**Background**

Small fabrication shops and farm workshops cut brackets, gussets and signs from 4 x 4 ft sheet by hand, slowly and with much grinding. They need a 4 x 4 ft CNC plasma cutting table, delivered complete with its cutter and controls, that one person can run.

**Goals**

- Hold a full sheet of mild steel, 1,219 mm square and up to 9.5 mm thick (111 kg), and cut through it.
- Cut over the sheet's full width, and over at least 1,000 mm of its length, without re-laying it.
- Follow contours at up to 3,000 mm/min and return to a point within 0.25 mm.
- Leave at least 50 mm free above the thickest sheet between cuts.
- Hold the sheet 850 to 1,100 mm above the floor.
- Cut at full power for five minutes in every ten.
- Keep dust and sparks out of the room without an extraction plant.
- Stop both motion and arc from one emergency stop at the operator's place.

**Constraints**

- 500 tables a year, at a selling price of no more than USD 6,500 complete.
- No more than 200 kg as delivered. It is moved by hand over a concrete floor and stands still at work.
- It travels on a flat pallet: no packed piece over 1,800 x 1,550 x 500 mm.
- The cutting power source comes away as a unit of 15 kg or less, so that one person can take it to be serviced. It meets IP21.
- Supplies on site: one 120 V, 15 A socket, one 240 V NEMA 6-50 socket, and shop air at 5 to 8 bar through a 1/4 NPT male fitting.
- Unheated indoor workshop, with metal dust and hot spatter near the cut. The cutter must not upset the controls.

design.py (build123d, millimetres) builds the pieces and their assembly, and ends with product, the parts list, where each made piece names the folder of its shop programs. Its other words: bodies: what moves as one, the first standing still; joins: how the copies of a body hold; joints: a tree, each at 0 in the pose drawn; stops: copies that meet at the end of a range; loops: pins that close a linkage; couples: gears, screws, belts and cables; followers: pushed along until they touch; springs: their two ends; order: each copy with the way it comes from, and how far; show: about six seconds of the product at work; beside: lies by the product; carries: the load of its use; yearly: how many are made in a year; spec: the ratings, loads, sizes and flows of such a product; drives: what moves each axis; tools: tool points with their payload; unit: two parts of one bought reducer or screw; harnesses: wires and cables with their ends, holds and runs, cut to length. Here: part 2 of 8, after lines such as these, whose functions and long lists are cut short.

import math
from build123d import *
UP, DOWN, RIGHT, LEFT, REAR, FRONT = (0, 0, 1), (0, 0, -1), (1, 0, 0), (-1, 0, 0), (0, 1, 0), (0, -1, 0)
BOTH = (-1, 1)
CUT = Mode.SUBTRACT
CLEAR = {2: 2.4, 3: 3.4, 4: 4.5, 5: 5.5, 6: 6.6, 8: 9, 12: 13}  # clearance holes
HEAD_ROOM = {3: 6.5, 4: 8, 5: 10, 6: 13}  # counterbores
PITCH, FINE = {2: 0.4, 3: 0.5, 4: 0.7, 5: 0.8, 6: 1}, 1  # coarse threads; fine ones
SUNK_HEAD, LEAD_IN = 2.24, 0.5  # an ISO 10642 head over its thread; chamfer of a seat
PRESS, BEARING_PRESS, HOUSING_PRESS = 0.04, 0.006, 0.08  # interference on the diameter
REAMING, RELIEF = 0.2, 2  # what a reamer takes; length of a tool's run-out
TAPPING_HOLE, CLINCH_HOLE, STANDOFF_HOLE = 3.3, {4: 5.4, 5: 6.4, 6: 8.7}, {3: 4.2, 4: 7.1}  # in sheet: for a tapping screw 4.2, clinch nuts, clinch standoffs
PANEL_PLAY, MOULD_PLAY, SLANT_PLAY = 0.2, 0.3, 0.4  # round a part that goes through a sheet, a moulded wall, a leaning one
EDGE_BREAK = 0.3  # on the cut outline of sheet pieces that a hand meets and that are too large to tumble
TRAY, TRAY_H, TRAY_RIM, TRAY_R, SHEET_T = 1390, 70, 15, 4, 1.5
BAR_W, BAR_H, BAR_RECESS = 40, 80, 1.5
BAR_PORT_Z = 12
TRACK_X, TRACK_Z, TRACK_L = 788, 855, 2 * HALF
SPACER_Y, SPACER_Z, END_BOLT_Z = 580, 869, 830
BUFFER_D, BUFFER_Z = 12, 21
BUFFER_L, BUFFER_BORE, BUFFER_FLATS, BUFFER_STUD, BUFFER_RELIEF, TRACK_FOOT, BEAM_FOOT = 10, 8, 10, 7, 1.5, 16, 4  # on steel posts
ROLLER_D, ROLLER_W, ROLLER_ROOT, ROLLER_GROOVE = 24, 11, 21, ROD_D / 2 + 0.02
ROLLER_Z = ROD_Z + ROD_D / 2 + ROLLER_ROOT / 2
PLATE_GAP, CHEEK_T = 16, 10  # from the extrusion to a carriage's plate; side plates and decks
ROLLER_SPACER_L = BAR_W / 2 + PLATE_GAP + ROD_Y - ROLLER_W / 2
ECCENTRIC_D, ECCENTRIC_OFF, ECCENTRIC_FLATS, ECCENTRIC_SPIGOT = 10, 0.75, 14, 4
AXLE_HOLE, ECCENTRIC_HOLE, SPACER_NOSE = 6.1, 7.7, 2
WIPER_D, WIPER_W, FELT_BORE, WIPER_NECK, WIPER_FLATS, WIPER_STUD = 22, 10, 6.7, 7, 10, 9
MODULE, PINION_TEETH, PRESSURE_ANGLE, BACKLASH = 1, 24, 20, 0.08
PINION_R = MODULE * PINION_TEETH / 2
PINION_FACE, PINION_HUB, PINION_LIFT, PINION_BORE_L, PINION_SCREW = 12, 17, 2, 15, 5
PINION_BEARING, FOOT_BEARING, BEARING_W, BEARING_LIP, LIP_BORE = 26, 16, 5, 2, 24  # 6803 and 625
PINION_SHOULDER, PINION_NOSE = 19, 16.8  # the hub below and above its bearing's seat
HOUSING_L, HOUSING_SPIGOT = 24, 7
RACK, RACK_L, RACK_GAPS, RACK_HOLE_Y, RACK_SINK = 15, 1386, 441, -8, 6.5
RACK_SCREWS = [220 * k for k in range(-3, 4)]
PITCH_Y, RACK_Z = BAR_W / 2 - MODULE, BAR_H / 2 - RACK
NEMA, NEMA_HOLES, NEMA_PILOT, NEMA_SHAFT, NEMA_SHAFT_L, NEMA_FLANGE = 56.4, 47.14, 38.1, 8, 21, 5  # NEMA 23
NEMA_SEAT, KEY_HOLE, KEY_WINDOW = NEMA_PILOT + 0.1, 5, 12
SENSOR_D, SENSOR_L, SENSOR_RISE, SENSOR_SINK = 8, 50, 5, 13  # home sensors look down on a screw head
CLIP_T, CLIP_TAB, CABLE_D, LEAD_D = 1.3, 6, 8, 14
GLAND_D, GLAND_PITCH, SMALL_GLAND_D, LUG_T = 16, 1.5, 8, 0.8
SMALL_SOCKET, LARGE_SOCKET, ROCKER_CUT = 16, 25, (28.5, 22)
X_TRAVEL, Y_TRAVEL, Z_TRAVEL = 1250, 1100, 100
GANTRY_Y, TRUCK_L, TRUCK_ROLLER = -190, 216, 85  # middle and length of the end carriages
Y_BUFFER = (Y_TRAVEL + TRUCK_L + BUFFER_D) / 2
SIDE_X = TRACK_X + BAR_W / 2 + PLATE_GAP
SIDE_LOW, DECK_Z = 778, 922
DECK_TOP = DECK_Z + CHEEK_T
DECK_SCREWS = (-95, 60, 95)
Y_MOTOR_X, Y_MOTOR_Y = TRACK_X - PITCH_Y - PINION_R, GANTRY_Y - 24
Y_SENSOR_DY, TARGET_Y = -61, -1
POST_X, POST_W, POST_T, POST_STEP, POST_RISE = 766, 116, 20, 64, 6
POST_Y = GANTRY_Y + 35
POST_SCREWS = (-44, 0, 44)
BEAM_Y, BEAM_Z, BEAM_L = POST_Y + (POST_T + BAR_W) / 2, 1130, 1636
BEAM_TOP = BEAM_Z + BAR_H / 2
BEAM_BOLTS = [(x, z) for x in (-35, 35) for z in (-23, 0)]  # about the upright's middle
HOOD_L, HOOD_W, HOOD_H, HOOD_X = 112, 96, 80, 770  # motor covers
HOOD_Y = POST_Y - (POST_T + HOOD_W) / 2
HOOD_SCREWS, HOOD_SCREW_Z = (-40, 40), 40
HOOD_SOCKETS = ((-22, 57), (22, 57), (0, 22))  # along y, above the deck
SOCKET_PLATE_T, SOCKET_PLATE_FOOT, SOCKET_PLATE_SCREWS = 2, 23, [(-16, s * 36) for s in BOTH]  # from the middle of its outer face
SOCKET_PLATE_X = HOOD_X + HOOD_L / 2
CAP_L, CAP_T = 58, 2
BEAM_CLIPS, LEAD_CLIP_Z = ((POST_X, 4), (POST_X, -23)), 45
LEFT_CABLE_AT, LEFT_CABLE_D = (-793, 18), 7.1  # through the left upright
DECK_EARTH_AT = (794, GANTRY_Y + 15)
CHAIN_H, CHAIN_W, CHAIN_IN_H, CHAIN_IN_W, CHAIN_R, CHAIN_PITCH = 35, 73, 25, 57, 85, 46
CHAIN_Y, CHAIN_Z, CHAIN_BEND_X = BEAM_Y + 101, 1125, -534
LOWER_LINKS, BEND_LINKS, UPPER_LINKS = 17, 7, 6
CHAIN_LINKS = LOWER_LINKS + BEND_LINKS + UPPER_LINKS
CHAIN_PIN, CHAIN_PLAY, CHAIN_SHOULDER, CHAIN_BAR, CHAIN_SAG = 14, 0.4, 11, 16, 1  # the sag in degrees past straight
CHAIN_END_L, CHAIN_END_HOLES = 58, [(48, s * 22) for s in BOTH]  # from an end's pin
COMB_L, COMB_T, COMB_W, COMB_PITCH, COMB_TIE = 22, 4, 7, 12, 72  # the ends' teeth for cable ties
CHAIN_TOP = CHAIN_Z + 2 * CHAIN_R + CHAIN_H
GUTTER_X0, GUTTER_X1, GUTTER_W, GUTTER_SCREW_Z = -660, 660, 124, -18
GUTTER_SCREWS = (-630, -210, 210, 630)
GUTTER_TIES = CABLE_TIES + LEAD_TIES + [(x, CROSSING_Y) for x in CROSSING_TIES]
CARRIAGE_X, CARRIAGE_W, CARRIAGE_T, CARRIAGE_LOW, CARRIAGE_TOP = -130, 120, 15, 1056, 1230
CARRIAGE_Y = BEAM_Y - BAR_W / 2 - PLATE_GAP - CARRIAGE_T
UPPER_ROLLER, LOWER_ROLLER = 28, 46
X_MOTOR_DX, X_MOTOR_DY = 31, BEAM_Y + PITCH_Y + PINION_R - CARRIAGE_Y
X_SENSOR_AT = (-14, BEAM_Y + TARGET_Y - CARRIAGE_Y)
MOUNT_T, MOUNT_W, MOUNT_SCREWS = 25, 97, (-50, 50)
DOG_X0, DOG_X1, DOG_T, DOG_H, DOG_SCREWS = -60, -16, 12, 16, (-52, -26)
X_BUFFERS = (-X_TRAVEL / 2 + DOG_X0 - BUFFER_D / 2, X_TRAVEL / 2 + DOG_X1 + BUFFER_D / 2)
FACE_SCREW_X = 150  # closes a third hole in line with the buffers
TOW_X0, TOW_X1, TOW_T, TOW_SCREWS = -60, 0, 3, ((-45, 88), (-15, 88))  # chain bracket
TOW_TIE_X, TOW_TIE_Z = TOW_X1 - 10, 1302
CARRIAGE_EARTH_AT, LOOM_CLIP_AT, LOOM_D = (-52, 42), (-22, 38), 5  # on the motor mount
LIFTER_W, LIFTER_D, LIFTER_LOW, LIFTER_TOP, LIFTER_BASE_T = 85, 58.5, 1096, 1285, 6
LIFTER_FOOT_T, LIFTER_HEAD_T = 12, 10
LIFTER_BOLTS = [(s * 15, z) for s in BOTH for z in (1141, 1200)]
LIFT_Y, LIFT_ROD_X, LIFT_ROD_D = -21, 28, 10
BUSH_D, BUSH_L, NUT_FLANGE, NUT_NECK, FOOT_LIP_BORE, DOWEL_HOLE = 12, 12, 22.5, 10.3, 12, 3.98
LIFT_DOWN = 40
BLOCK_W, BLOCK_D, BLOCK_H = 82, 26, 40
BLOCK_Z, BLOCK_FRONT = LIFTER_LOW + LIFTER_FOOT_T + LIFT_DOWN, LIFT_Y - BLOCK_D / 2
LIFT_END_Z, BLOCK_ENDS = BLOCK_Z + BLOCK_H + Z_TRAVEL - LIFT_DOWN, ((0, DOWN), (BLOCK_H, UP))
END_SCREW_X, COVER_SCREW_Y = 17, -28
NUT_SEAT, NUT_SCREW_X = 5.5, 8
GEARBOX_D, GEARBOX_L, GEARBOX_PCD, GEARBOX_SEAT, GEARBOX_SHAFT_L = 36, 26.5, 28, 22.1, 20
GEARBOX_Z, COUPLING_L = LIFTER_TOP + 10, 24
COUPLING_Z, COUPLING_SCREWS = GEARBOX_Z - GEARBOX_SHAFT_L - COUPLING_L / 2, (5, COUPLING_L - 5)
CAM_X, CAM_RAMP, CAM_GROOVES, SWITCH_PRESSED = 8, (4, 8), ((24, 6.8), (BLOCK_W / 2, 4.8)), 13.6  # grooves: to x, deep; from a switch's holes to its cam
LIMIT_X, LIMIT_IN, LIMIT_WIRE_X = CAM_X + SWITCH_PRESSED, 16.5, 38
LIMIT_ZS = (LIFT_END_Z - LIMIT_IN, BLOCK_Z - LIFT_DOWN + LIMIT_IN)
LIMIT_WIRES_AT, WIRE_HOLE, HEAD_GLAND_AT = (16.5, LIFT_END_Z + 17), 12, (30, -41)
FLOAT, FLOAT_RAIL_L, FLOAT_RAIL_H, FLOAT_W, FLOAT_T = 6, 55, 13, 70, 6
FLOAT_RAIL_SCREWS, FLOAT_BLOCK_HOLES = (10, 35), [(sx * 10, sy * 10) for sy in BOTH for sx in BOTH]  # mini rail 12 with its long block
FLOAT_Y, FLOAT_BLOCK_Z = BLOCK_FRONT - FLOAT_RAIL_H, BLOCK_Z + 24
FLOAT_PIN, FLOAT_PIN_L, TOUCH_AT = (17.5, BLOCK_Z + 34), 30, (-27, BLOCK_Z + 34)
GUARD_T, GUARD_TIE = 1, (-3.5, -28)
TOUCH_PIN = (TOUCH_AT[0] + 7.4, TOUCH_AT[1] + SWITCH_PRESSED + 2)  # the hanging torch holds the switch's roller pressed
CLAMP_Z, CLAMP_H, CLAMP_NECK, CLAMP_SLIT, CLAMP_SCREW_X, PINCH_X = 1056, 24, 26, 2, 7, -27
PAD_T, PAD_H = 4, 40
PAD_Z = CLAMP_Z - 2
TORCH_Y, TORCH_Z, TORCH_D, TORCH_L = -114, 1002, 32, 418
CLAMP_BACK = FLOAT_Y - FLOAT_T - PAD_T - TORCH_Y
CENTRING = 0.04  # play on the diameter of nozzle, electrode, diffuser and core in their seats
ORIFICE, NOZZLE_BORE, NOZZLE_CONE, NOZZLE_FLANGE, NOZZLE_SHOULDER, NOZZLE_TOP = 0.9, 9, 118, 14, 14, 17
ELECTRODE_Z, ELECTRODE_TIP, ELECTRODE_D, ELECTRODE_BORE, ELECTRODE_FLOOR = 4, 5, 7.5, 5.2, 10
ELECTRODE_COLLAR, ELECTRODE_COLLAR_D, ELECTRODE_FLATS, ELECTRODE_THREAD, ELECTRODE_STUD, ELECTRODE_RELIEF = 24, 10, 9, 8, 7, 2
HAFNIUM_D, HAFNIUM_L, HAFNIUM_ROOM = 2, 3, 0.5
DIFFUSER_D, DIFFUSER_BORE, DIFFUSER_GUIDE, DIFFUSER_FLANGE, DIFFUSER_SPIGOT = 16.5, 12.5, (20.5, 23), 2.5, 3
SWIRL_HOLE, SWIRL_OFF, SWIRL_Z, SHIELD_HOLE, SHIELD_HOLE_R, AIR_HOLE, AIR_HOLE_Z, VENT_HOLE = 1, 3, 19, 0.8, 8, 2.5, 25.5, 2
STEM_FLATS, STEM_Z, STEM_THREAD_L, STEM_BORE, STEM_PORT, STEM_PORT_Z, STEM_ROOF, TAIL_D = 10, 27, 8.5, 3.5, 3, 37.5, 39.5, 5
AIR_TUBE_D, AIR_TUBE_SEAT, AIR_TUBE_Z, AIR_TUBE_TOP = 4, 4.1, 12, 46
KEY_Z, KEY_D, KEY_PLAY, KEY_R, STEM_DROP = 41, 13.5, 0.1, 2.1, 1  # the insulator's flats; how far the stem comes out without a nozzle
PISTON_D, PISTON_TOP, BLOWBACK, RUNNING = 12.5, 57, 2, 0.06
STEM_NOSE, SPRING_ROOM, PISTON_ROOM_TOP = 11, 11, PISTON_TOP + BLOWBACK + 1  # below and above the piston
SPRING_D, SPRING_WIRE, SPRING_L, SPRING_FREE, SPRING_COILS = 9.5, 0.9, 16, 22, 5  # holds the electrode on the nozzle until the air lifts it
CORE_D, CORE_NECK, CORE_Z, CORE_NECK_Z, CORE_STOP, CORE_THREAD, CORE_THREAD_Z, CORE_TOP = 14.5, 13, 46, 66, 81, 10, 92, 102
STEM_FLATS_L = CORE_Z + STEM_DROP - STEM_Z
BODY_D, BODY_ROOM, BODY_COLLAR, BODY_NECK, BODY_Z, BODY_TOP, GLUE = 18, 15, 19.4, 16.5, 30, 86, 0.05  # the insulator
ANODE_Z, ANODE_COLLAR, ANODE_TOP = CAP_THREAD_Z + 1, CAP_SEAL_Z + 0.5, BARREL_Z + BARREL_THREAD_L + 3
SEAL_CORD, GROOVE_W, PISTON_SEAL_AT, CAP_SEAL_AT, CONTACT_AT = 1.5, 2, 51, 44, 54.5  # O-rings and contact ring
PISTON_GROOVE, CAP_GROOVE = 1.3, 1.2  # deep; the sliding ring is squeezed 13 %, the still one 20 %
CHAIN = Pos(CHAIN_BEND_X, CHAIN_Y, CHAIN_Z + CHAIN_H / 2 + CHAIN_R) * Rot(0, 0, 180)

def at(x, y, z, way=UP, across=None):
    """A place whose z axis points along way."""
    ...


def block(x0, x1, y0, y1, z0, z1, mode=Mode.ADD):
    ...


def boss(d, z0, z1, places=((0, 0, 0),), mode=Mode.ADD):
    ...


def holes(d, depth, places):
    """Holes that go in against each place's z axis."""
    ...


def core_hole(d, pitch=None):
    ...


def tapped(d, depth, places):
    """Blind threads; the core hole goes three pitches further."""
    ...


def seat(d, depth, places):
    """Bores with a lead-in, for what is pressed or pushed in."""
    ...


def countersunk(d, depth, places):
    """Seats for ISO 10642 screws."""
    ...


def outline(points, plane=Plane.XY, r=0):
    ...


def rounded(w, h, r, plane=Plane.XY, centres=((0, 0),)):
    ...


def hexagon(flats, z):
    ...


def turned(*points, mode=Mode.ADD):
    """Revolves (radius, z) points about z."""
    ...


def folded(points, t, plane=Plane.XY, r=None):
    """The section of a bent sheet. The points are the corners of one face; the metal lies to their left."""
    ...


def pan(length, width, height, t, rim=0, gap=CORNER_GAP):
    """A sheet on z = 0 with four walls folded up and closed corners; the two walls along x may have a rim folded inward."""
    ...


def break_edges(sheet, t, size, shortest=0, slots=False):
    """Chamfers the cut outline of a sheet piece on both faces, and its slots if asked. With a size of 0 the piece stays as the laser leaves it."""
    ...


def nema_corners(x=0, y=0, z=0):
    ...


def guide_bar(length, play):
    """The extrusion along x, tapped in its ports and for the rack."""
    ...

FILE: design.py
def make_track(play=0):
    """Either end may face the front."""
    with BuildPart() as track:
        guide_bar(TRACK_L, play)
        holes(6, 8, [at(s * SPACER_Y, BAR_W / 2, SPACER_Z - TRACK_Z, REAR) for s in BOTH])
        holes(5, 7, [at(s * Y_BUFFER, BAR_RECESS - BAR_W / 2, z, FRONT) for s in BOTH for z in (-BUFFER_Z, BUFFER_Z)])
        holes(4, 10, [(s * (Y_TRAVEL / 2 - Y_SENSOR_DY), TARGET_Y, BAR_H / 2) for s in BOTH])
    return track.part


def make_beam(play=0):
    with BuildPart() as beam:
        guide_bar(BEAM_L, play)
        holes(CLEAR[6], BAR_W, [at(s * POST_X + x, BAR_W / 2, z, REAR) for s in BOTH for x, z in BEAM_BOLTS])
        holes(5, 7, [at(x, BAR_RECESS - BAR_W / 2, -BUFFER_Z, FRONT) for x in (*X_BUFFERS, FACE_SCREW_X)])
        holes(5, 8, [at(x, BAR_W / 2, CHAIN_Z + GUTTER_SCREW_Z - BEAM_Z, REAR) for x in GUTTER_SCREWS] + [at(x, BAR_W / 2, z, REAR) for x, z in BEAM_CLIPS])
        holes(4, 10, [(X_SENSOR_AT[0] - X_TRAVEL / 2, TARGET_Y, BAR_H / 2)])
    return beam.part


def make_rod(d, length):
    with BuildPart() as rod:
        boss(d, 0, length)
        chamfer(rod.edges().filter_by(GeomType.CIRCLE), d / 16)
    return rod.part


def make_rack():
    """Along x, teeth toward +y, pitch line on y = 0."""
    slope, gap = math.tan(math.radians(PRESSURE_ANGLE)), math.pi * MODULE / 4
    tip, root = gap + MODULE * slope, gap - 1.25 * MODULE * slope
    middles = [((RACK_GAPS - 1) / 2 - k) * math.pi * MODULE for k in range(RACK_GAPS)]
    teeth = [p for x in middles for p in ((x + tip, MODULE), (x + root, -1.25 * MODULE), (x - root, -1.25 * MODULE), (x - tip, MODULE))]
    with BuildPart() as rack:
        with BuildSketch():
            Polygon((-RACK_L / 2, MODULE), (-RACK_L / 2, MODULE - RACK), (RACK_L / 2, MODULE - RACK), (RACK_L / 2, MODULE), *teeth, align=None)
        extrude(amount=RACK)
        with Locations(*[(x, RACK_HOLE_Y, RACK) for x in RACK_SCREWS]):
            CounterBoreHole(CLEAR[4] / 2, HEAD_ROOM[4] / 2, RACK_SINK)
    return rack.part


def make_pinion(length, shoulder):
    """Teeth from z = 0, hub above with the bearing on its shoulder, set screw along +x."""
    angle = math.radians(PRESSURE_ANGLE)
    base, root, tip = PINION_R * math.cos(angle), PINION_R - 1.25 * MODULE, PINION_R + MODULE

    def flank(r, tooth, side):
        roll = math.acos(min(base / r, 1))
        half = (math.pi * MODULE / 2 - BACKLASH) / (2 * PINION_R) + math.tan(angle) - angle - math.tan(roll) + roll
        turn = 2 * math.pi * tooth / PINION_TEETH + side * half
        return r * math.cos(turn), r * math.sin(turn)

    with BuildPart() as pinion:
        with BuildSketch():
            with BuildLine():
                for k in range(PINION_TEETH):
                    for s in BOTH:
                        Line(flank(root, k, s), flank(base, k, s))
                        ThreePointArc(flank(base, k, s), flank(PINION_R, k, s), flank(tip, k, s))
                    RadiusArc(flank(tip, k, 1), flank(tip, k, -1), tip)
                    RadiusArc(flank(root, k + 1, -1), flank(root, k, 1), root)
            make_face()
        extrude(amount=PINION_FACE, dir=UP)
        journal, nose = (PINION_HUB + BEARING_PRESS) / 2, PINION_NOSE / 2
        turned((0, PINION_FACE), (PINION_SHOULDER / 2, PINION_FACE), (PINION_SHOULDER / 2, shoulder), (journal, shoulder), (journal, shoulder + BEARING_W),
               (nose, shoulder + BEARING_W + 1), (nose, length - LEAD_IN), (nose - LEAD_IN, length), (0, length))
        fillet(pinion.edges().filter_by(GeomType.CIRCLE).sort_by_distance((0, PINION_SHOULDER / 2, PINION_FACE))[0], 0.5)
        seat(NEMA_SHAFT, PINION_BORE_L, [(0, 0, length)])
        holes(NEMA_SHAFT - REAMING, length, [(0, 0, length)])
        holes(4, PINION_R, [at(PINION_R, 0, length - PINION_SCREW, RIGHT)])
    return pinion.part


PINION_TOP = 8  # from the motor's face to the hub's end
Y_PINION_L = DECK_TOP - PINION_TOP - (TRACK_Z + RACK_Z + PINION_LIFT)
X_PINION_L = CARRIAGE_TOP - PINION_TOP - (BEAM_Z + RACK_Z + PINION_LIFT)
Y_SHOULDER_Z = Y_PINION_L + PINION_TOP + BEARING_LIP - CHEEK_T - HOUSING_L
X_SHOULDER_Z = X_PINION_L + PINION_TOP + BEARING_LIP - MOUNT_T


def make_y_pinion():
    return make_pinion(Y_PINION_L, Y_SHOULDER_Z)


def make_x_pinion():
    return make_pinion(X_PINION_L, X_SHOULDER_Z)


def make_pinion_housing():
    """Pressed into the deck from below; its 6803 bearing keeps the tooth force off the motor's shaft"""
    spigot, ring, lip = (NEMA_SEAT + HOUSING_PRESS) / 2, (PINION_BEARING - BEARING_PRESS) / 2, BEARING_LIP - HOUSING_L
    mouth = PINION_BEARING / 2 + LEAD_IN
    with BuildPart() as housing:
        turned((mouth, HOUSING_SPIGOT), (spigot - LEAD_IN, HOUSING_SPIGOT), (spigot, HOUSING_SPIGOT - 1), (spigot, 0), (22, 0), (22, -HOUSING_L),
               (LIP_BORE / 2, -HOUSING_L), (LIP_BORE / 2, lip), (ring, lip), (ring, lip + BEARING_W), (mouth, lip + BEARING_W + 1))
        holes(KEY_HOLE, 12, [at(0, -22, CHEEK_T - PINION_TOP - 5.5, FRONT)])  # the key reaches the set screw here
    return housing.part


def make_roller():
    with BuildPart() as roller:
        Cylinder(ROLLER_D / 2, ROLLER_W - 0.6)
        Torus(ROLLER_ROOT / 2 + ROLLER_GROOVE, ROLLER_GROOVE, mode=CUT)
        Hole(6.05)
    return roller.part


def make_roller_spacer():
    with BuildPart() as spacer:
        turned((AXLE_HOLE / 2, 0), (7, 0), (7, ROLLER_SPACER_L - SPACER_NOSE), (5, ROLLER_SPACER_L), (AXLE_HOLE / 2, ROLLER_SPACER_L))
    return spacer.part


def make_roller_eccentric():
    """Turned by its hexagon, it sets a lower roller against the rod."""
    with BuildPart() as spacer:
        extrude(hexagon(ECCENTRIC_FLATS, 0), ROLLER_SPACER_L - SPACER_NOSE)
        boss(ECCENTRIC_D + 1, ROLLER_SPACER_L - SPACER_NOSE, ROLLER_SPACER_L)
        boss(ECCENTRIC_D - 0.05, -ECCENTRIC_SPIGOT, 0)
        with Locations((ECCENTRIC_OFF, 0)):
            Hole(AXLE_HOLE / 2)
    return spacer.part


def relief_d(d, pitch=None):
    """The groove in which an outside thread ends."""
    return d - 1.4 * (pitch or PITCH[d])


def make_wiper_pin():
    """Screwed into a carriage's plate between its rollers; the felt is pushed over its head"""
    neck, top = WIPER_NECK / 2, ROLLER_SPACER_L + WIPER_W
    with BuildPart() as pin:
        extrude(hexagon(WIPER_FLATS, 0), ROLLER_SPACER_L)
        turned((0, -WIPER_STUD), (relief_d(6) / 2, -WIPER_STUD), (3, 0.7 - WIPER_STUD), (3, -RELIEF), (relief_d(6) / 2, -RELIEF), (relief_d(6) / 2, 0), (0, 0))
        turned((0, ROLLER_SPACER_L), (neck, ROLLER_SPACER_L), (neck, top), (neck + 1, top), (neck + 1, top + 1), (neck - 0.5, top + 3), (0, top + 3))
    return pin.part


def make_felt_wiper():
    """Soaked in oil, it presses on a guide rod"""
    return make_ring(FELT_BORE, WIPER_D, WIPER_W)


def make_stop_post(foot):
    """Screwed into an extrusion; its neck carries a buffer"""
    root, neck, top = relief_d(5) / 2, BUFFER_BORE / 2 - GLUE, foot + BUFFER_L
    with BuildPart() as post:
        extrude(hexagon(BUFFER_FLATS, 0), foot)
        turned((0, -BUFFER_STUD), (root, -BUFFER_STUD), (2.5, 0.6 - BUFFER_STUD), (2.5, -BUFFER_RELIEF), (root, -BUFFER_RELIEF), (root, 0), (0, 0))
        turned((0, foot), (neck, foot), (neck, top - LEAD_IN), (neck - LEAD_IN, top), (0, top))
    return post.part


def make_track_stop_post():
    return make_stop_post(TRACK_FOOT)


def make_beam_stop_post():
    return make_stop_post(BEAM_FOOT)


def make_buffer():
    return make_ring(BUFFER_BORE, BUFFER_D, BUFFER_L)


# ---------------------------------------------------------------- gantry

def make_side_plate():
    """About the track's axis height: x along the track, the inner face on y = 0."""
    top = DECK_Z - TRACK_Z
    with BuildPart() as plate:
        block(-TRUCK_L / 2, TRUCK_L / 2, -CHEEK_T, 0, SIDE_LOW - TRACK_Z, top)
        holes(6, CHEEK_T, [at(s * TRUCK_ROLLER, 0, ROLLER_Z, REAR) for s in BOTH])
        lower = [at(s * TRUCK_ROLLER - ECCENTRIC_OFF, 0, -ROLLER_Z, REAR) for s in BOTH]
        holes(ECCENTRIC_HOLE, CHEEK_T, lower)
        holes(ECCENTRIC_D, ECCENTRIC_SPIGOT + 1, lower)
        holes(6, CHEEK_T, [at(0, 0, s * ROLLER_Z, REAR) for s in BOTH])  # for the wipers
        tapped(5, 12, [(s * x, -CHEEK_T / 2, top) for s in BOTH for x in DECK_SCREWS[1:]])
        tapped(5, 9, [at(TRUCK_L / 2, -CHEEK_T / 2, LEAD_CLIP_Z, RIGHT)])
    return plate.part


def make_deck():
    """About the right motor's axis and the plate's middle plane; turned over for the left side."""
    top = CHEEK_T / 2
    with BuildPart() as deck:
        with Locations((-Y_MOTOR_X, -Y_MOTOR_Y, 0)):
            block(POST_X - POST_W / 2, SIDE_X + CHEEK_T, GANTRY_Y - TRUCK_L / 2, GANTRY_Y + TRUCK_L / 2, -top, top)
            holes(CLEAR[5], CHEEK_T, [(SIDE_X + CHEEK_T / 2, GANTRY_Y + y, top) for y in DECK_SCREWS])
            holes(CLEAR[6], CHEEK_T, [(POST_X + x, POST_Y, top) for x in POST_SCREWS])
            holes(SENSOR_D, CHEEK_T, [(TRACK_X - TARGET_Y, GANTRY_Y + Y_SENSOR_DY, top)])
            holes(4, CHEEK_T, [(*DECK_EARTH_AT, top)])
            holes(5, CHEEK_T, [(SOCKET_PLATE_X + x, HOOD_Y + y, top) for x, y in SOCKET_PLATE_SCREWS])
        seat(NEMA_SEAT, CHEEK_T, [(0, 0, top), at(0, 0, -top, DOWN)])  # NEMA 23 mount
        holes(5, CHEEK_T, nema_corners(z=top))
    return deck.part


def make_right_upright():
    high, half = BEAM_TOP - DECK_TOP, POST_W / 2
    with BuildPart() as post:
        shape = [(-half, 0), (half, 0), (half, high + POST_RISE), (half - POST_STEP, high + POST_RISE), (half - POST_STEP - POST_RISE, high), (-half, high)]
        extrude(outline(shape, Plane.XZ), POST_T / 2, both=True)
        fillet(post.edges().filter_by(Axis.Y).sort_by_distance((shape[4][0], 0, high))[0], 6)  # the cutter's radius
        tapped(6, 17, [at(x, 0, 0, DOWN) for x in POST_SCREWS])
        tapped(6, 12, [at(x, POST_T / 2, BEAM_Z + z - DECK_TOP, REAR) for x, z in BEAM_BOLTS])
        holes(CLEAR[4], POST_T, [at(HOOD_X - POST_X + x, POST_T / 2, HOOD_SCREW_Z, REAR) for x in HOOD_SCREWS])
    return post.part


def make_left_upright():
    with BuildPart() as post:
        add(make_right_upright())
        mirror(about=Plane.YZ, mode=Mode.REPLACE)
        holes(GLAND_D, POST_T, [at(LEFT_CABLE_AT[0] + POST_X, POST_T / 2, LEFT_CABLE_AT[1], REAR)])
    return post.part


def motor_cover(longer=0):
    """Lying on its top; the wall at -y goes against the upright."""
    pan(HOOD_L + longer, HOOD_W, HOOD_H, SHEET_T)
    holes(CLINCH_HOLE[4], SHEET_T, [at(x - longer / 2, -HOOD_W / 2, HOOD_H - HOOD_SCREW_Z, FRONT) for x in HOOD_SCREWS])


def make_left_motor_cover():
    with BuildPart() as cover:
        motor_cover()
        extrude(rounded(13, 2 * LEFT_CABLE_AT[1] + 13, 6, Plane.XZ.offset(HOOD_W / 2), [(LEFT_CABLE_AT[0] + HOOD_X, HOOD_H)]), -SHEET_T, mode=CUT)  # drops over the cable
    return cover.part


def make_right_motor_cover():
    """Open at its outer end, where it drops over the socket plate: it comes off without a wire."""
    with BuildPart() as cover:
        motor_cover(2 * SHEET_T)
        block(HOOD_L / 2 - SHEET_T, HOOD_L, -HOOD_W, HOOD_W, 0, HOOD_H, CUT)
    return cover.part


def make_socket_plate():
    """Stands on the right deck as the motor cover's outer wall, its outer face on x = 0."""
    inset = SHEET_T + 0.5
    with BuildPart() as plate:
        extrude(folded([(-SOCKET_PLATE_FOOT, 0), (0, 0), (0, HOOD_H - inset)], SOCKET_PLATE_T, Plane.XZ), HOOD_W / 2 - inset, both=True)
        holes(LARGE_SOCKET + PANEL_PLAY, SOCKET_PLATE_T, [at(0, y, z, RIGHT) for y, z in HOOD_SOCKETS])
        boss(CLEAR[5], 0, SOCKET_PLATE_T, SOCKET_PLATE_SCREWS, CUT)
    return plate.part


def make_beam_cap():
    top = BAR_H / 2 + POST_RISE
    with BuildPart() as cap:
        extrude(folded([(CAP_T, -BAR_H / 2 - 4), (CAP_T, top), (CAP_T - CAP_L, top)], CAP_T, Plane.XZ), BAR_W / 2, both=True)
        holes(CLEAR[6], CAP_T, [at(CAP_T, 0, s * BAR_PORT_Z, RIGHT) for s in BOTH])
    return cap.part


def tie_slots(places, plane, depth, turn=0):
    """Two slots with a bridge between them for each cable tie; the wires run at this angle to the plane's x axis."""
    with BuildSketch(plane) as slots:
        with Locations(*[Pos(*place) * Rot(0, 0, turn) for place in places]), GridLocations(0, 10, 1, 2):
            RectangleRounded(6, 3, 1)
    extrude(slots.sketch, depth, mode=CUT)


def chain_track(along):
    """A point of the pins' U, this far from the middle of its bend."""
    bent = max(-math.pi / 2, min(math.pi / 2, along / CHAIN_R))
    return Vector(CHAIN_R * math.cos(bent) - abs(along - CHAIN_R * bent), 0, CHAIN_R * math.sin(bent))


def chain_pins(roll=0):
    """The pins from the fixed end on, about the centre of the bend, when that has rolled so far."""
    along = [roll - (LOWER_LINKS + BEND_LINKS / 2) * CHAIN_PITCH]
    for _ in range(CHAIN_LINKS):
        step = CHAIN_PITCH
        for _ in range(3):  # each link is a chord
            step += CHAIN_PITCH - (chain_track(along[-1] + step) - chain_track(along[-1])).length
        along.append(along[-1] + step)
    return [chain_track(a) for a in along]


def chain_headings(roll=0):
    """Of the fixed end, each link and the moving end."""
    pins = chain_pins(roll)
    return [0, *[(b - a).get_angle(Vector(RIGHT)) for a, b in zip(pins, pins[1:])], 180]


CHAIN_ANCHOR, *CHAIN_PLACES, CHAIN_TOW = [CHAIN * Pos(pin) * Rot(0, -heading, 0) for pin, heading in zip(chain_pins()[:1] + chain_pins(), chain_headings())]
ANCHOR_SCREWS, TOWING_SCREWS = [[place * Pos(s * x, y, -CHAIN_IN_H / 2) for x, y in CHAIN_END_HOLES] for place, s in ((CHAIN_ANCHOR, -1), (CHAIN_TOW, 1))]


def make_chain_tray(edge_break=EDGE_BREAK):
    """On the beam's rear face (y = 0); the chain lies on z = 0."""
    with BuildPart() as tray:
        extrude(folded([(GUTTER_W, 14), (GUTTER_W, 0), (0, 0), (0, -30)], SHEET_T, Plane.YZ.offset(GUTTER_X0)), GUTTER_X1 - GUTTER_X0, dir=RIGHT)
        holes(CLEAR[5], SHEET_T, [at(x, SHEET_T, GUTTER_SCREW_Z, REAR) for x in GUTTER_SCREWS])
        holes(CLINCH_HOLE[5], SHEET_T, [(p.position.X, p.position.Y - BEAM_Y - BAR_W / 2, 0) for p in ANCHOR_SCREWS])
        tie_slots([(x, y - BEAM_Y - BAR_W / 2) for x, y in GUTTER_TIES], Plane.XY, -SHEET_T)
        break_edges(tray, SHEET_T, edge_break, slots=True)
    return tray.part


def chain_walls(sketch):
    extrude(sketch, CHAIN_W / 2, both=True)
    extrude(sketch, CHAIN_IN_W / 2, both=True, mode=CUT)


def chain_lap(x, side):
    """Halves the walls where a neighbour swings: outside round a pin (-1), or inside round an eye (1)."""
    with BuildSketch(Plane.XZ) as swing:
        with Locations((x, 0)):
            Circle(CHAIN_H / 2 + CHAIN_PLAY)
            Rectangle(2 * CHAIN_SHOULDER, CHAIN_H)
    split, pivots = (CHAIN_W + CHAIN_IN_W) / 4, [at(x, 0, 0, way) for way in (FRONT, REAR)]
    if side > 0:
        extrude(swing.sketch, split + CHAIN_PLAY, both=True, mode=CUT)
        boss(CHAIN_PIN + 2 * CHAIN_PLAY, split, CHAIN_W / 2, pivots, CUT)
    else:
        for s in BOTH:
            extrude(Pos(0, s * split) * swing.sketch, CHAIN_W / 2 - split, dir=(0, s, 0), mode=CUT)
        boss(CHAIN_PIN, split, CHAIN_W / 2 - CHAIN_PLAY, pivots)


def make_chain_link():
    """Its pins lie on the y axis; the chain bends toward +z."""
    with BuildPart() as link:
        with BuildSketch(Plane.XZ) as wall:
            with Locations((CHAIN_PITCH / 2, 0)):
                SlotCenterToCenter(CHAIN_PITCH, CHAIN_H)
        chain_walls(wall.sketch)
        chain_lap(0, -1)
        chain_lap(CHAIN_PITCH, 1)
        for s in BOTH:
            block((CHAIN_PITCH - CHAIN_BAR) / 2, (CHAIN_PITCH + CHAIN_BAR) / 2, -CHAIN_IN_W / 2, CHAIN_IN_W / 2, s * CHAIN_IN_H / 2, s * CHAIN_H / 2)
    return link.part


def make_chain_end(side):
    """The fixed end (-1) has eyes, the moving end (1) pins. Its comb holds the leads at the height of the pins."""
    low, floor, comb = -CHAIN_H / 2, -CHAIN_IN_H / 2, -LEAD_D / 2
    near, far = side * CHAIN_H / 2, side * CHAIN_END_L
    with BuildPart() as bracket:
        with BuildSketch(Plane.XZ) as wall:
            Circle(CHAIN_H / 2)
            Polygon(*[(0, 0), (near, low), (far, low), (far, comb)][::side], align=None)
        chain_walls(wall.sketch)
        chain_lap(0, -side)
        block(near, far, -CHAIN_IN_W / 2, CHAIN_IN_W / 2, low, floor)
        for y in (k * COMB_PITCH for k in range(-2, 3)):
            block(far - side * COMB_T, far, y - COMB_W / 2, y + COMB_W / 2, floor, comb)
            block(far, far + side * COMB_L, y - COMB_W / 2, y + COMB_W / 2, comb - COMB_T, comb)
        holes(CLEAR[5], floor - low, [(side * x, y, floor) for x, y in CHAIN_END_HOLES])
    return bracket.part


# ---------------------------------------------------------------- torch carriage and lifter

def make_carriage_plate():
    """The front face on y = 0, the beam's axis on z = 0."""
    with BuildPart() as plate:
        block(-CARRIAGE_W / 2, CARRIAGE_W / 2, 0, CARRIAGE_T, CARRIAGE_LOW - BEAM_Z, CARRIAGE_TOP - BEAM_Z)
        holes(6, CARRIAGE_T, [at(s * UPPER_ROLLER, 0, ROLLER_Z, FRONT) for s in BOTH])
        with Locations(*[at(s * LOWER_ROLLER - ECCENTRIC_OFF, 0, -ROLLER_Z, FRONT) for s in BOTH]):
            CounterBoreHole(ECCENTRIC_HOLE / 2, HEAD_ROOM[6] / 2, CARRIAGE_T - CHEEK_T)
        holes(ECCENTRIC_D, ECCENTRIC_SPIGOT + 1, [at(s * LOWER_ROLLER - ECCENTRIC_OFF, CARRIAGE_T, -ROLLER_Z, REAR) for s in BOTH])
        with Locations(*[at(x, 0, CARRIAGE_TOP - MOUNT_T / 2 - BEAM_Z, FRONT) for x in MOUNT_SCREWS], *[at(x, 0, -BUFFER_Z, FRONT) for x in DOG_SCREWS]):
            CounterBoreHole(CLEAR[5] / 2, HEAD_ROOM[5] / 2, 6)
        holes(5, CARRIAGE_T, [at(x, 0, z - BEAM_Z, FRONT) for x, z in LIFTER_BOLTS])
        holes(6, CARRIAGE_T, [at(0, 0, s * ROLLER_Z, FRONT) for s in BOTH])  # for the wipers
    return plate.part


def make_stop_dog():
    with BuildPart() as dog:
        block(DOG_X0, DOG_X1, 0, DOG_T, -DOG_H / 2, DOG_H / 2)
        holes(5, DOG_T, [at(x, 0, 0, FRONT) for x in DOG_SCREWS])
    return dog.part


def make_motor_mount():
    """About the motor's axis, its seat on z = 0."""
    front, lip = CARRIAGE_T - X_MOTOR_DY, BEARING_LIP - MOUNT_T
    floor = lip + BEARING_W + 1
    with BuildPart() as mount:
        block(-CARRIAGE_W / 2 - X_MOTOR_DX, CARRIAGE_W / 2 - X_MOTOR_DX, front, front + MOUNT_W, -MOUNT_T, 0)
        seat(NEMA_SEAT, -floor, [(0, 0, 0)])  # NEMA 23 mount
        seat(PINION_BEARING - BEARING_PRESS, floor - lip, [(0, 0, floor)])  # seat of the 6803 bearing
        Hole(LIP_BORE / 2)
        tapped(5, 13, nema_corners())
        holes(KEY_WINDOW, 15, [at(CARRIAGE_W / 2 - X_MOTOR_DX, 0, -PINION_TOP - 2, RIGHT)])  # the key reaches the set screw here
        tapped(5, 13, [at(x - X_MOTOR_DX, front, -MOUNT_T / 2, FRONT) for x in MOUNT_SCREWS])
        tapped(5, 13, [(x - X_MOTOR_DX, y - X_MOTOR_DY, 0) for x, y in TOW_SCREWS])
        tapped(4, 9, [(x - X_MOTOR_DX, y - X_MOTOR_DY, 0) for x, y in (CARRIAGE_EARTH_AT, LOOM_CLIP_AT)])
        with Locations((X_SENSOR_AT[0] - X_MOTOR_DX, X_SENSOR_AT[1] - X_MOTOR_DY)):
            CounterBoreHole(SENSOR_D / 2, WIRE_HOLE / 2, SENSOR_SINK)
    return mount.part


def make_chain_bracket():
    """Stands on the motor mount and takes the chain's moving end under its top."""
    back, high, middle = CARRIAGE_T + MOUNT_W, CHAIN_TOP - CARRIAGE_TOP, CHAIN_Y - CARRIAGE_Y
    with BuildPart() as bracket:
        section = [(back - 40, 0), (back, 0), (back, high), (middle + CHAIN_W / 2, high)]
        extrude(folded(section, TOW_T, Plane.YZ.offset(TOW_X0)), TOW_X1 - TOW_X0, dir=RIGHT)
        holes(CLEAR[5], TOW_T, [(x, y, TOW_T) for x, y in TOW_SCREWS])
        holes(CLINCH_HOLE[5], TOW_T, [(p.position.X - CARRIAGE_X, p.position.Y - CARRIAGE_Y, high + TOW_T) for p in TOWING_SCREWS])
        tie_slots([(TOW_TIE_X, TOW_TIE_Z - CARRIAGE_TOP)], Plane.XZ.offset(-back), TOW_T)
    return bracket.part


END_SCREW_ZS = (LIFTER_LOW + LIFTER_FOOT_T / 2, LIFTER_TOP - LIFTER_HEAD_T / 2)


def make_lifter_base():
    with BuildPart() as base:
        block(-LIFTER_W / 2, LIFTER_W / 2, -LIFTER_BASE_T, 0, 0, LIFTER_TOP - LIFTER_LOW)
        countersunk(5, LIFTER_BASE_T, [at(x, -LIFTER_BASE_T, z - LIFTER_LOW, FRONT) for x, z in LIFTER_BOLTS])
        countersunk(4, LIFTER_BASE_T, [at(s * END_SCREW_X, 0, z - LIFTER_LOW, REAR) for s in BOTH for z in END_SCREW_ZS])
        holes(2, LIFTER_BASE_T, [at(LIMIT_X, 0, z + s * MICRO_PITCH / 2 - LIFTER_LOW, REAR) for z in LIMIT_ZS for s in BOTH])
        holes(WIRE_HOLE, LIFTER_BASE_T, [at(LIMIT_WIRES_AT[0], 0, LIMIT_WIRES_AT[1] - LIFTER_LOW, REAR)])
    return base.part


def lifter_end(front, thick):
    """Foot or head about the screw's axis, with the holes for base and cover."""
    back = -LIFTER_BASE_T - LIFT_Y
    block(-LIFTER_W / 2, LIFTER_W / 2, front - LIFT_Y, back, 0, thick)
    tapped(4, 8, [at(s * END_SCREW_X, back, thick / 2, REAR) for s in BOTH])
    tapped(3, 6, [at(s * LIFTER_W / 2, COVER_SCREW_Y - LIFT_Y, thick / 2, (s, 0, 0)) for s in BOTH])


def make_lifter_foot():
    with BuildPart() as foot:
        lifter_end(BLOCK_FRONT, LIFTER_FOOT_T)
        seat(LIFT_ROD_D, 8, [(s * LIFT_ROD_X, 0, LIFTER_FOOT_T) for s in BOTH])
        seat(FOOT_BEARING - BEARING_PRESS, BEARING_W, [(0, 0, LIFTER_FOOT_T)])  # seat of the 625 bearing
        Hole(FOOT_LIP_BORE / 2)
    return foot.part

def make_lifter_head():
    with BuildPart() as head:
        lifter_end(-LIFTER_D + SHEET_T, LIFTER_HEAD_T)
        seat(LIFT_ROD_D, 7.2, [at(s * LIFT_ROD_X, 0, 0, DOWN) for s in BOTH])
        Hole(GEARBOX_SEAT / 2)
        holes(SMALL_GLAND_D, LIFTER_HEAD_T, [(HEAD_GLAND_AT[0], HEAD_GLAND_AT[1] - LIFT_Y, LIFTER_HEAD_T)])
        with Locations(at(0, 0, 0, DOWN)), PolarLocations(GEARBOX_PCD / 2, 4, 45):
            Hole(CLEAR[3] / 2)
    return head.part


def make_motor_spacer():
    with BuildPart() as spacer:
        boss(GEARBOX_D, 0, GEARBOX_Z - LIFTER_TOP)
        Hole(GEARBOX_SEAT / 2)
        with PolarLocations(GEARBOX_PCD / 2, 4, 45):
            Hole(CLEAR[3] / 2)
    return spacer.part


CAM_FLANK = [(CAM_X - CAM_RAMP[0], 0), (CAM_X, CAM_RAMP[1]), (CAM_X, BLOCK_H - CAM_RAMP[1]), (CAM_X - CAM_RAMP[0], BLOCK_H)]


def make_lift_block():
    front = -BLOCK_D / 2
    with BuildPart() as lift:
        block(-BLOCK_W / 2, BLOCK_W / 2, front, -front, 0, BLOCK_H)
        seat(BUSH_D, BLOCK_H, [at(s * LIFT_ROD_X, 0, z, way) for s in BOTH for z, way in BLOCK_ENDS])  # H7, for a wrapped bush at each end
        with Locations(at(0, 0, 0, DOWN)):
            CounterBoreHole(NUT_NECK / 2, NUT_FLANGE / 2, NUT_SEAT)
        tapped(3, 8, [at(s * NUT_SCREW_X, 0, NUT_SEAT, DOWN) for s in BOTH])
        holes(3, -front, [at(0, front, z, FRONT) for z in FLOAT_RAIL_SCREWS])
        holes(DOWEL_HOLE, BLOCK_D, [at(FLOAT_PIN[0], front, FLOAT_PIN[1] - BLOCK_Z, FRONT)])
        tapped(2, 5.2, [at(TOUCH_AT[0] + s * MICRO_PITCH / 2, front, TOUCH_AT[1] - BLOCK_Z, FRONT) for s in BOTH])
        for x, deep in CAM_GROOVES:
            extrude(outline([*CAM_FLANK, (x, BLOCK_H), (x, 0)], Plane.XZ.offset(front)), deep, dir=FRONT, mode=CUT)
    return lift.part


def make_switch_guard():
    """Lies on the touch switch, covers its terminals and takes the tie of its wires"""
    x, y = GUARD_TIE
    with BuildPart() as guard:
        extrude(outline([(x - 8, y - 5), (10, y - 5), (10, 5), (x - 8, 5)], r=2), GUARD_T, dir=UP)
        holes(CLEAR[2], GUARD_T, [(s * MICRO_PITCH / 2, 0, GUARD_T) for s in BOTH])
        extrude(rounded(2, 4, 0.5, centres=[(x + s * 3, y) for s in BOTH]), GUARD_T, mode=CUT)
    return guard.part


def make_ring(bore, outside, length):
    with BuildPart() as ring:
        boss(outside, 0, length)
        Hole(bore / 2)
    return ring.part


def make_stop_sleeve():
    return make_ring(LIFT_ROD_D - PRESS, 14, LIFTER_TOP - LIFTER_HEAD_T - LIFT_END_Z)


def make_lead_screw():
    """Tr8 x 2 with a journal below its shoulder and a flat for the coupling's set screw."""
    top = GEARBOX_Z - GEARBOX_SHAFT_L - 1 - LIFTER_LOW - LIFTER_FOOT_T
    with BuildPart() as screw:
        boss(8, 0, top)
        boss(5 + BEARING_PRESS, -BEARING_W - 1, 0)
        chamfer([screw.edges().sort_by(Axis.Z)[k] for k in (0, -1)], LEAD_IN)
        block(-4, 4, -4, -3, top - 10, top, CUT)
    return screw.part


def make_lead_nut():
    with BuildPart() as nut:
        turned((4.05, -3.5), (11, -3.5), (11, 0), (5.1, 0), (5.1, 11.5), (4.05, 11.5))
        holes(CLEAR[3], 3.5, [(s * NUT_SCREW_X, 0, 0) for s in BOTH])
    return nut.part


def make_coupling():
    with BuildPart() as coupling:
        boss(18, 0, COUPLING_L)
        Hole(NEMA_SHAFT / 2)
        holes(4, 9, [at(9, 0, z, RIGHT) for z in COUPLING_SCREWS])
    return coupling.part


def rail_section(play):
    """Miniature rail 12."""
    side = [(6 + play, 0), (6 + play, 3.6), (5 + play, 4.6), (5 + play, 5.4), (6 + play, 6.4), (6 + play, 8 + play)]
    return outline(side + [(-y, z) for y, z in side[::-1]], Plane.YZ)


def make_float_rail():
    with BuildPart() as rail:
        extrude(rail_section(0), FLOAT_RAIL_L, dir=RIGHT)
        with Locations(*[(x, 0, 8) for x in FLOAT_RAIL_SCREWS]):
            CounterBoreHole(1.75, 3, 4.5)
    return rail.part


def make_float_carriage():
    with BuildPart() as carriage:
        block(-16.2, 16.2, -13.5, 13.5, 3, FLOAT_RAIL_H)
        block(-22.7, 22.7, -13, 13, 3, FLOAT_RAIL_H - 0.5)
        extrude(rail_section(0.05), FLOAT_RAIL_L / 2, both=True, mode=CUT)
        holes(3, 3.5, [(x, y, FLOAT_RAIL_H) for x, y in FLOAT_BLOCK_HOLES])
    return carriage.part


FLOAT_SCREWS = [(x, FLOAT_BLOCK_Z + z) for z, x in FLOAT_BLOCK_HOLES]


def make_float_plate():
    """Lying on its back, y up from its lower edge."""
    high = TOUCH_PIN[1] + 6 - PAD_Z
    with BuildPart() as plate:
        extrude(rounded(FLOAT_W, high, 3, centres=[(0, high / 2)]), FLOAT_T)
        with Locations(*[(x, z - PAD_Z, FLOAT_T) for x, z in FLOAT_SCREWS]):
            CounterBoreHole(CLEAR[3] / 2, HEAD_ROOM[3] / 2, 3)
        holes(CLEAR[5], FLOAT_T, [(s * CLAMP_SCREW_X, CLAMP_Z + CLAMP_H / 2 - PAD_Z, FLOAT_T) for s in BOTH])
        holes(DOWEL_HOLE, FLOAT_T, [(TOUCH_PIN[0], TOUCH_PIN[1] - PAD_Z, FLOAT_T)])
        with BuildSketch():
            with Locations((FLOAT_PIN[0], FLOAT_PIN[1] - FLOAT / 2 - PAD_Z)):
                SlotOverall(FLOAT + 4, 5, rotation=90)
        extrude(amount=FLOAT_T, mode=CUT)
    return plate.part


def make_clamp_pad():
    with BuildPart() as pad:
        extrude(rounded(FLOAT_W, PAD_H, 3, centres=[(0, PAD_H / 2)]), PAD_T)
        holes(CLEAR[5], PAD_T, [(s * CLAMP_SCREW_X, CLAMP_Z + CLAMP_H / 2 - PAD_Z, PAD_T) for s in BOTH])
    return pad.part


def clamp_ring():
    """The torch clamp before it is slit and drilled."""
    with BuildPart() as ring:
        with BuildSketch() as plan:
            Circle(TORCH_D / 2 + 6)
            Rectangle(CLAMP_NECK, CLAMP_BACK, align=(Align.CENTER, Align.MIN))
            Rectangle(6 - PINCH_X, 20, align=(Align.MAX, Align.CENTER))
            fillet([v for v in plan.vertices() if abs(math.hypot(v.X, v.Y) - TORCH_D / 2 - 6) < 0.01], 5.5)
            Circle(TORCH_D / 2, mode=CUT)
        extrude(amount=CLAMP_H)
    return ring.part


def make_torch_clamp():
    """A slit ring about the torch's axis, drawn shut by one screw."""
    with BuildPart() as clamp:
        add(clamp_ring())
        block(2 * PINCH_X, 0, -CLAMP_SLIT / 2, CLAMP_SLIT / 2, 0, CLAMP_H, CUT)
        holes(CLEAR[5], 10, [at(PINCH_X, -10, CLAMP_H / 2, FRONT)])
        holes(5, 14, [at(PINCH_X, 0, CLAMP_H / 2, FRONT)])
        tapped(5, 12, [at(s * CLAMP_SCREW_X, CLAMP_BACK, CLAMP_H / 2, REAR) for s in BOTH])
    return clamp.part


def make_lifter_cover():
    half, front = LIFTER_W / 2 + SHEET_T, -LIFTER_D - SHEET_T
    with BuildPart() as cover:
        extrude(folded([(-half, -0.5), (-half, front), (half, front), (half, -0.5)], SHEET_T), LIFTER_TOP - LIFTER_LOW, dir=UP)
        rise = CLAMP_Z + CLAMP_H + Z_TRAVEL - LIFT_DOWN + FLOAT + 4 - LIFTER_LOW
        extrude(rounded(CLAMP_NECK + 4, 2 * rise, 2, Plane.XZ.offset(-front)), -SHEET_T, mode=CUT)  # the clamp rises into this slot
        holes(CLEAR[3], SHEET_T, [at(s * half, COVER_SCREW_Y, z - LIFTER_LOW, (s, 0, 0)) for s in BOTH for z in END_SCREW_ZS])
    return cover.part


# All the air comes down the core, the stem and the air tube, strikes the copper behind the hafnium, and rises inside the electrode.
# It leaves the stem by four ports under the insulator's key, sweeps down its outside, and goes through the diffuser's wall to the cap.
# A fifth of it swirls back in to the orifice; the rest shields the cut. Its pressure lifts the stem against the core,
# which draws the pilot arc. A canted coil ring on the piston carries the current from core to stem all through the stroke.
# The diffuser centres the nozzle on the electrode. The nozzle is joined to the pilot wire by liner, anode sleeve and pin.
# The stem follows the nozzle for one turn of the cap only. With the cap loose or off, or without nozzle or electrode,
# the two don't touch, and the cutter, which tries that loop with 5 V before each start, stays off.

def nozzle_cone(d):
    """The height at which the nozzle's inner cone has this diameter; the electrode's rim rests on it."""
    return ELECTRODE_Z + (d - ELECTRODE_TIP) / 2 / math.tan(math.radians(NOZZLE_CONE / 2))


def seal_groove(bore, deep, z):
    root = bore / 2 - deep
    turned((root, z - GROOVE_W / 2), (bore, z - GROOVE_W / 2), (bore, z + GROOVE_W / 2), (root, z + GROOVE_W / 2), mode=CUT)


def spanner_flats(across, z0, z1):
    for s in BOTH:
        block(s * across / 2, s * across, -across, across, z0, z1, CUT)


def radial(d, z, off=0):
    """Four places round a diameter; their axes pass the middle by off."""
    return [Rot(0, 0, 90 * k) * at(d / 2, off, z, RIGHT) for k in range(4)]


def make_o_ring(outside):
    with BuildPart() as ring:
        Torus((outside - SEAL_CORD) / 2, SEAL_CORD / 2)
    return ring.part


def make_nozzle():
    flange = (NOZZLE_FLANGE - CENTRING) / 2
    with BuildPart() as nozzle:
        turned((ORIFICE / 2, 0), (2.5, 0), (5.5, 5), (5.5, NOZZLE_SHOULDER), (flange, NOZZLE_SHOULDER), (flange, NOZZLE_TOP), (NOZZLE_BORE / 2, NOZZLE_TOP),
               *[(d / 2, nozzle_cone(d)) for d in (NOZZLE_BORE, ORIFICE)])
    return nozzle.part


def make_electrode():
    """Hollow down to the copper behind its insert."""
    shank, collar, thread = (ELECTRODE_D - CENTRING) / 2, ELECTRODE_COLLAR_D / 2, ELECTRODE_THREAD / 2
    neck, top = relief_d(ELECTRODE_THREAD, FINE) / 2, STEM_Z + ELECTRODE_STUD
    with BuildPart() as electrode:
        turned((0, ELECTRODE_Z), (ELECTRODE_TIP / 2, ELECTRODE_Z), (shank, 7), (shank, ELECTRODE_COLLAR), (collar, ELECTRODE_COLLAR), (collar, STEM_Z),
               (neck, STEM_Z), (neck, STEM_Z + ELECTRODE_RELIEF), (thread, STEM_Z + ELECTRODE_RELIEF), (thread, top - 0.7), (neck, top), (0, top))
        for d, depth in ((HAFNIUM_D, HAFNIUM_L), (HAFNIUM_D - REAMING, HAFNIUM_L + HAFNIUM_ROOM)):
            holes(d, depth, [at(0, 0, ELECTRODE_Z, DOWN)])
        boss(ELECTRODE_BORE, ELECTRODE_FLOOR, top, mode=CUT)
        spanner_flats(ELECTRODE_FLATS, ELECTRODE_COLLAR, STEM_Z)
    return electrode.part


def make_diffuser():
    """Its spigot stands in the insulator, its socket takes the nozzle, and the electrode slides in its bore. Four holes off the axis swirl the air."""
    low, flange, top, spigot = NOZZLE_TOP - 2, BODY_Z - DIFFUSER_FLANGE, BODY_Z + DIFFUSER_SPIGOT, (BODY_ROOM - CENTRING) / 2
    with BuildPart() as ring:
        turned((0, low), (DIFFUSER_D / 2, low), (DIFFUSER_D / 2, flange), (BODY_D / 2, flange), (BODY_D / 2, BODY_Z), (spigot, BODY_Z), (spigot, top - LEAD_IN), (spigot - 0.3, top), (0, top))
        for d, z0, z1 in ((NOZZLE_FLANGE, low, NOZZLE_TOP), (NOZZLE_BORE, NOZZLE_TOP, DIFFUSER_GUIDE[0]), (ELECTRODE_D, *DIFFUSER_GUIDE), (DIFFUSER_BORE, DIFFUSER_GUIDE[1], top)):
            boss(d, z0, z1, mode=CUT)
        holes(SWIRL_HOLE, DIFFUSER_D / 2, radial(DIFFUSER_D, SWIRL_Z, SWIRL_OFF))
        holes(AIR_HOLE, DIFFUSER_D / 4, radial(DIFFUSER_D, AIR_HOLE_Z))
    return ring.part


def make_air_stem():
    top = CORE_STOP - BLOWBACK
    with BuildPart() as stem:
        boss(STEM_NOSE, STEM_Z, STEM_ROOF)
        boss(PISTON_D - RUNNING, STEM_ROOF, PISTON_TOP)
        boss(TAIL_D - RUNNING, PISTON_TOP, top)
        chamfer(stem.edges().sort_by(Axis.Z)[-1], 0.2)
        for z in (PISTON_SEAL_AT, CONTACT_AT):
            seal_groove(PISTON_D, PISTON_GROOVE, z)
        for d, z in ((ELECTRODE_THREAD, STEM_Z + STEM_THREAD_L), (core_hole(ELECTRODE_THREAD, FINE), STEM_ROOF), (AIR_TUBE_SEAT, AIR_TUBE_TOP), (STEM_BORE, top)):
            boss(d, STEM_Z, z, mode=CUT)
        holes(STEM_PORT, STEM_NOSE / 3, radial(STEM_NOSE, STEM_PORT_Z))
        spanner_flats(STEM_FLATS, STEM_Z, STEM_Z + STEM_FLATS_L)  # they key it in the insulator, and their ends stop it
    return stem.part


def make_air_tube():
    return make_ring(STEM_BORE, AIR_TUBE_D, AIR_TUBE_TOP - AIR_TUBE_Z)


def make_stem_spring():
    return make_ring(SPRING_D - 2 * SPRING_WIRE, SPRING_D, SPRING_L)


def make_torch_insulator():
    """Its neck stands between the core and the pilot wire's joint."""
    with BuildPart() as body:
        for d, z0, z1 in ((BODY_D, BODY_Z, ANODE_TOP), (BODY_COLLAR, ANODE_TOP, ANODE_TOP + 2), (BODY_NECK, ANODE_TOP + 2, BODY_TOP)):
            boss(d, z0, z1)
        boss(BODY_ROOM, BODY_Z, KEY_Z, mode=CUT)
        boss(CORE_D, CORE_Z, BODY_TOP, mode=CUT)
        with BuildSketch(Plane.XY.offset(KEY_Z)) as keyway:
            Circle(KEY_D / 2)
            Rectangle(STEM_FLATS + KEY_PLAY, BODY_D, mode=Mode.INTERSECT)
            fillet(keyway.vertices(), KEY_R)
        extrude(amount=CORE_Z - KEY_Z, mode=CUT)
    return body.part


def make_torch_core():
    """Takes current and air from the lead's M10 x 1 union nut; the spring's room is vented into the barrel."""
    foot, neck, shoulder, roof = (CORE_D - CENTRING) / 2, relief_d(CORE_THREAD, FINE) / 2, CORE_THREAD_Z - RELIEF, PISTON_TOP + SPRING_L
    with BuildPart() as core:
        turned((PISTON_D / 2 + LEAD_IN, CORE_Z), (foot, CORE_Z), (foot, CORE_NECK_Z), (CORE_NECK / 2, CORE_NECK_Z), (CORE_NECK / 2, shoulder), (neck, shoulder), (neck, CORE_THREAD_Z),
               (CORE_THREAD / 2, CORE_THREAD_Z), (CORE_THREAD / 2, CORE_TOP - 0.7), (neck, CORE_TOP), (STEM_BORE / 2, CORE_TOP), (STEM_BORE / 2, CORE_STOP),
               (TAIL_D / 2, CORE_STOP), (TAIL_D / 2, roof), (SPRING_ROOM / 2, roof), (SPRING_ROOM / 2, PISTON_ROOM_TOP), (PISTON_D / 2, PISTON_ROOM_TOP), (PISTON_D / 2, CORE_Z + 1.5))
        holes(VENT_HOLE, CORE_D / 2, [at(CORE_D / 2, 0, roof - 3, RIGHT)])
    return core.part
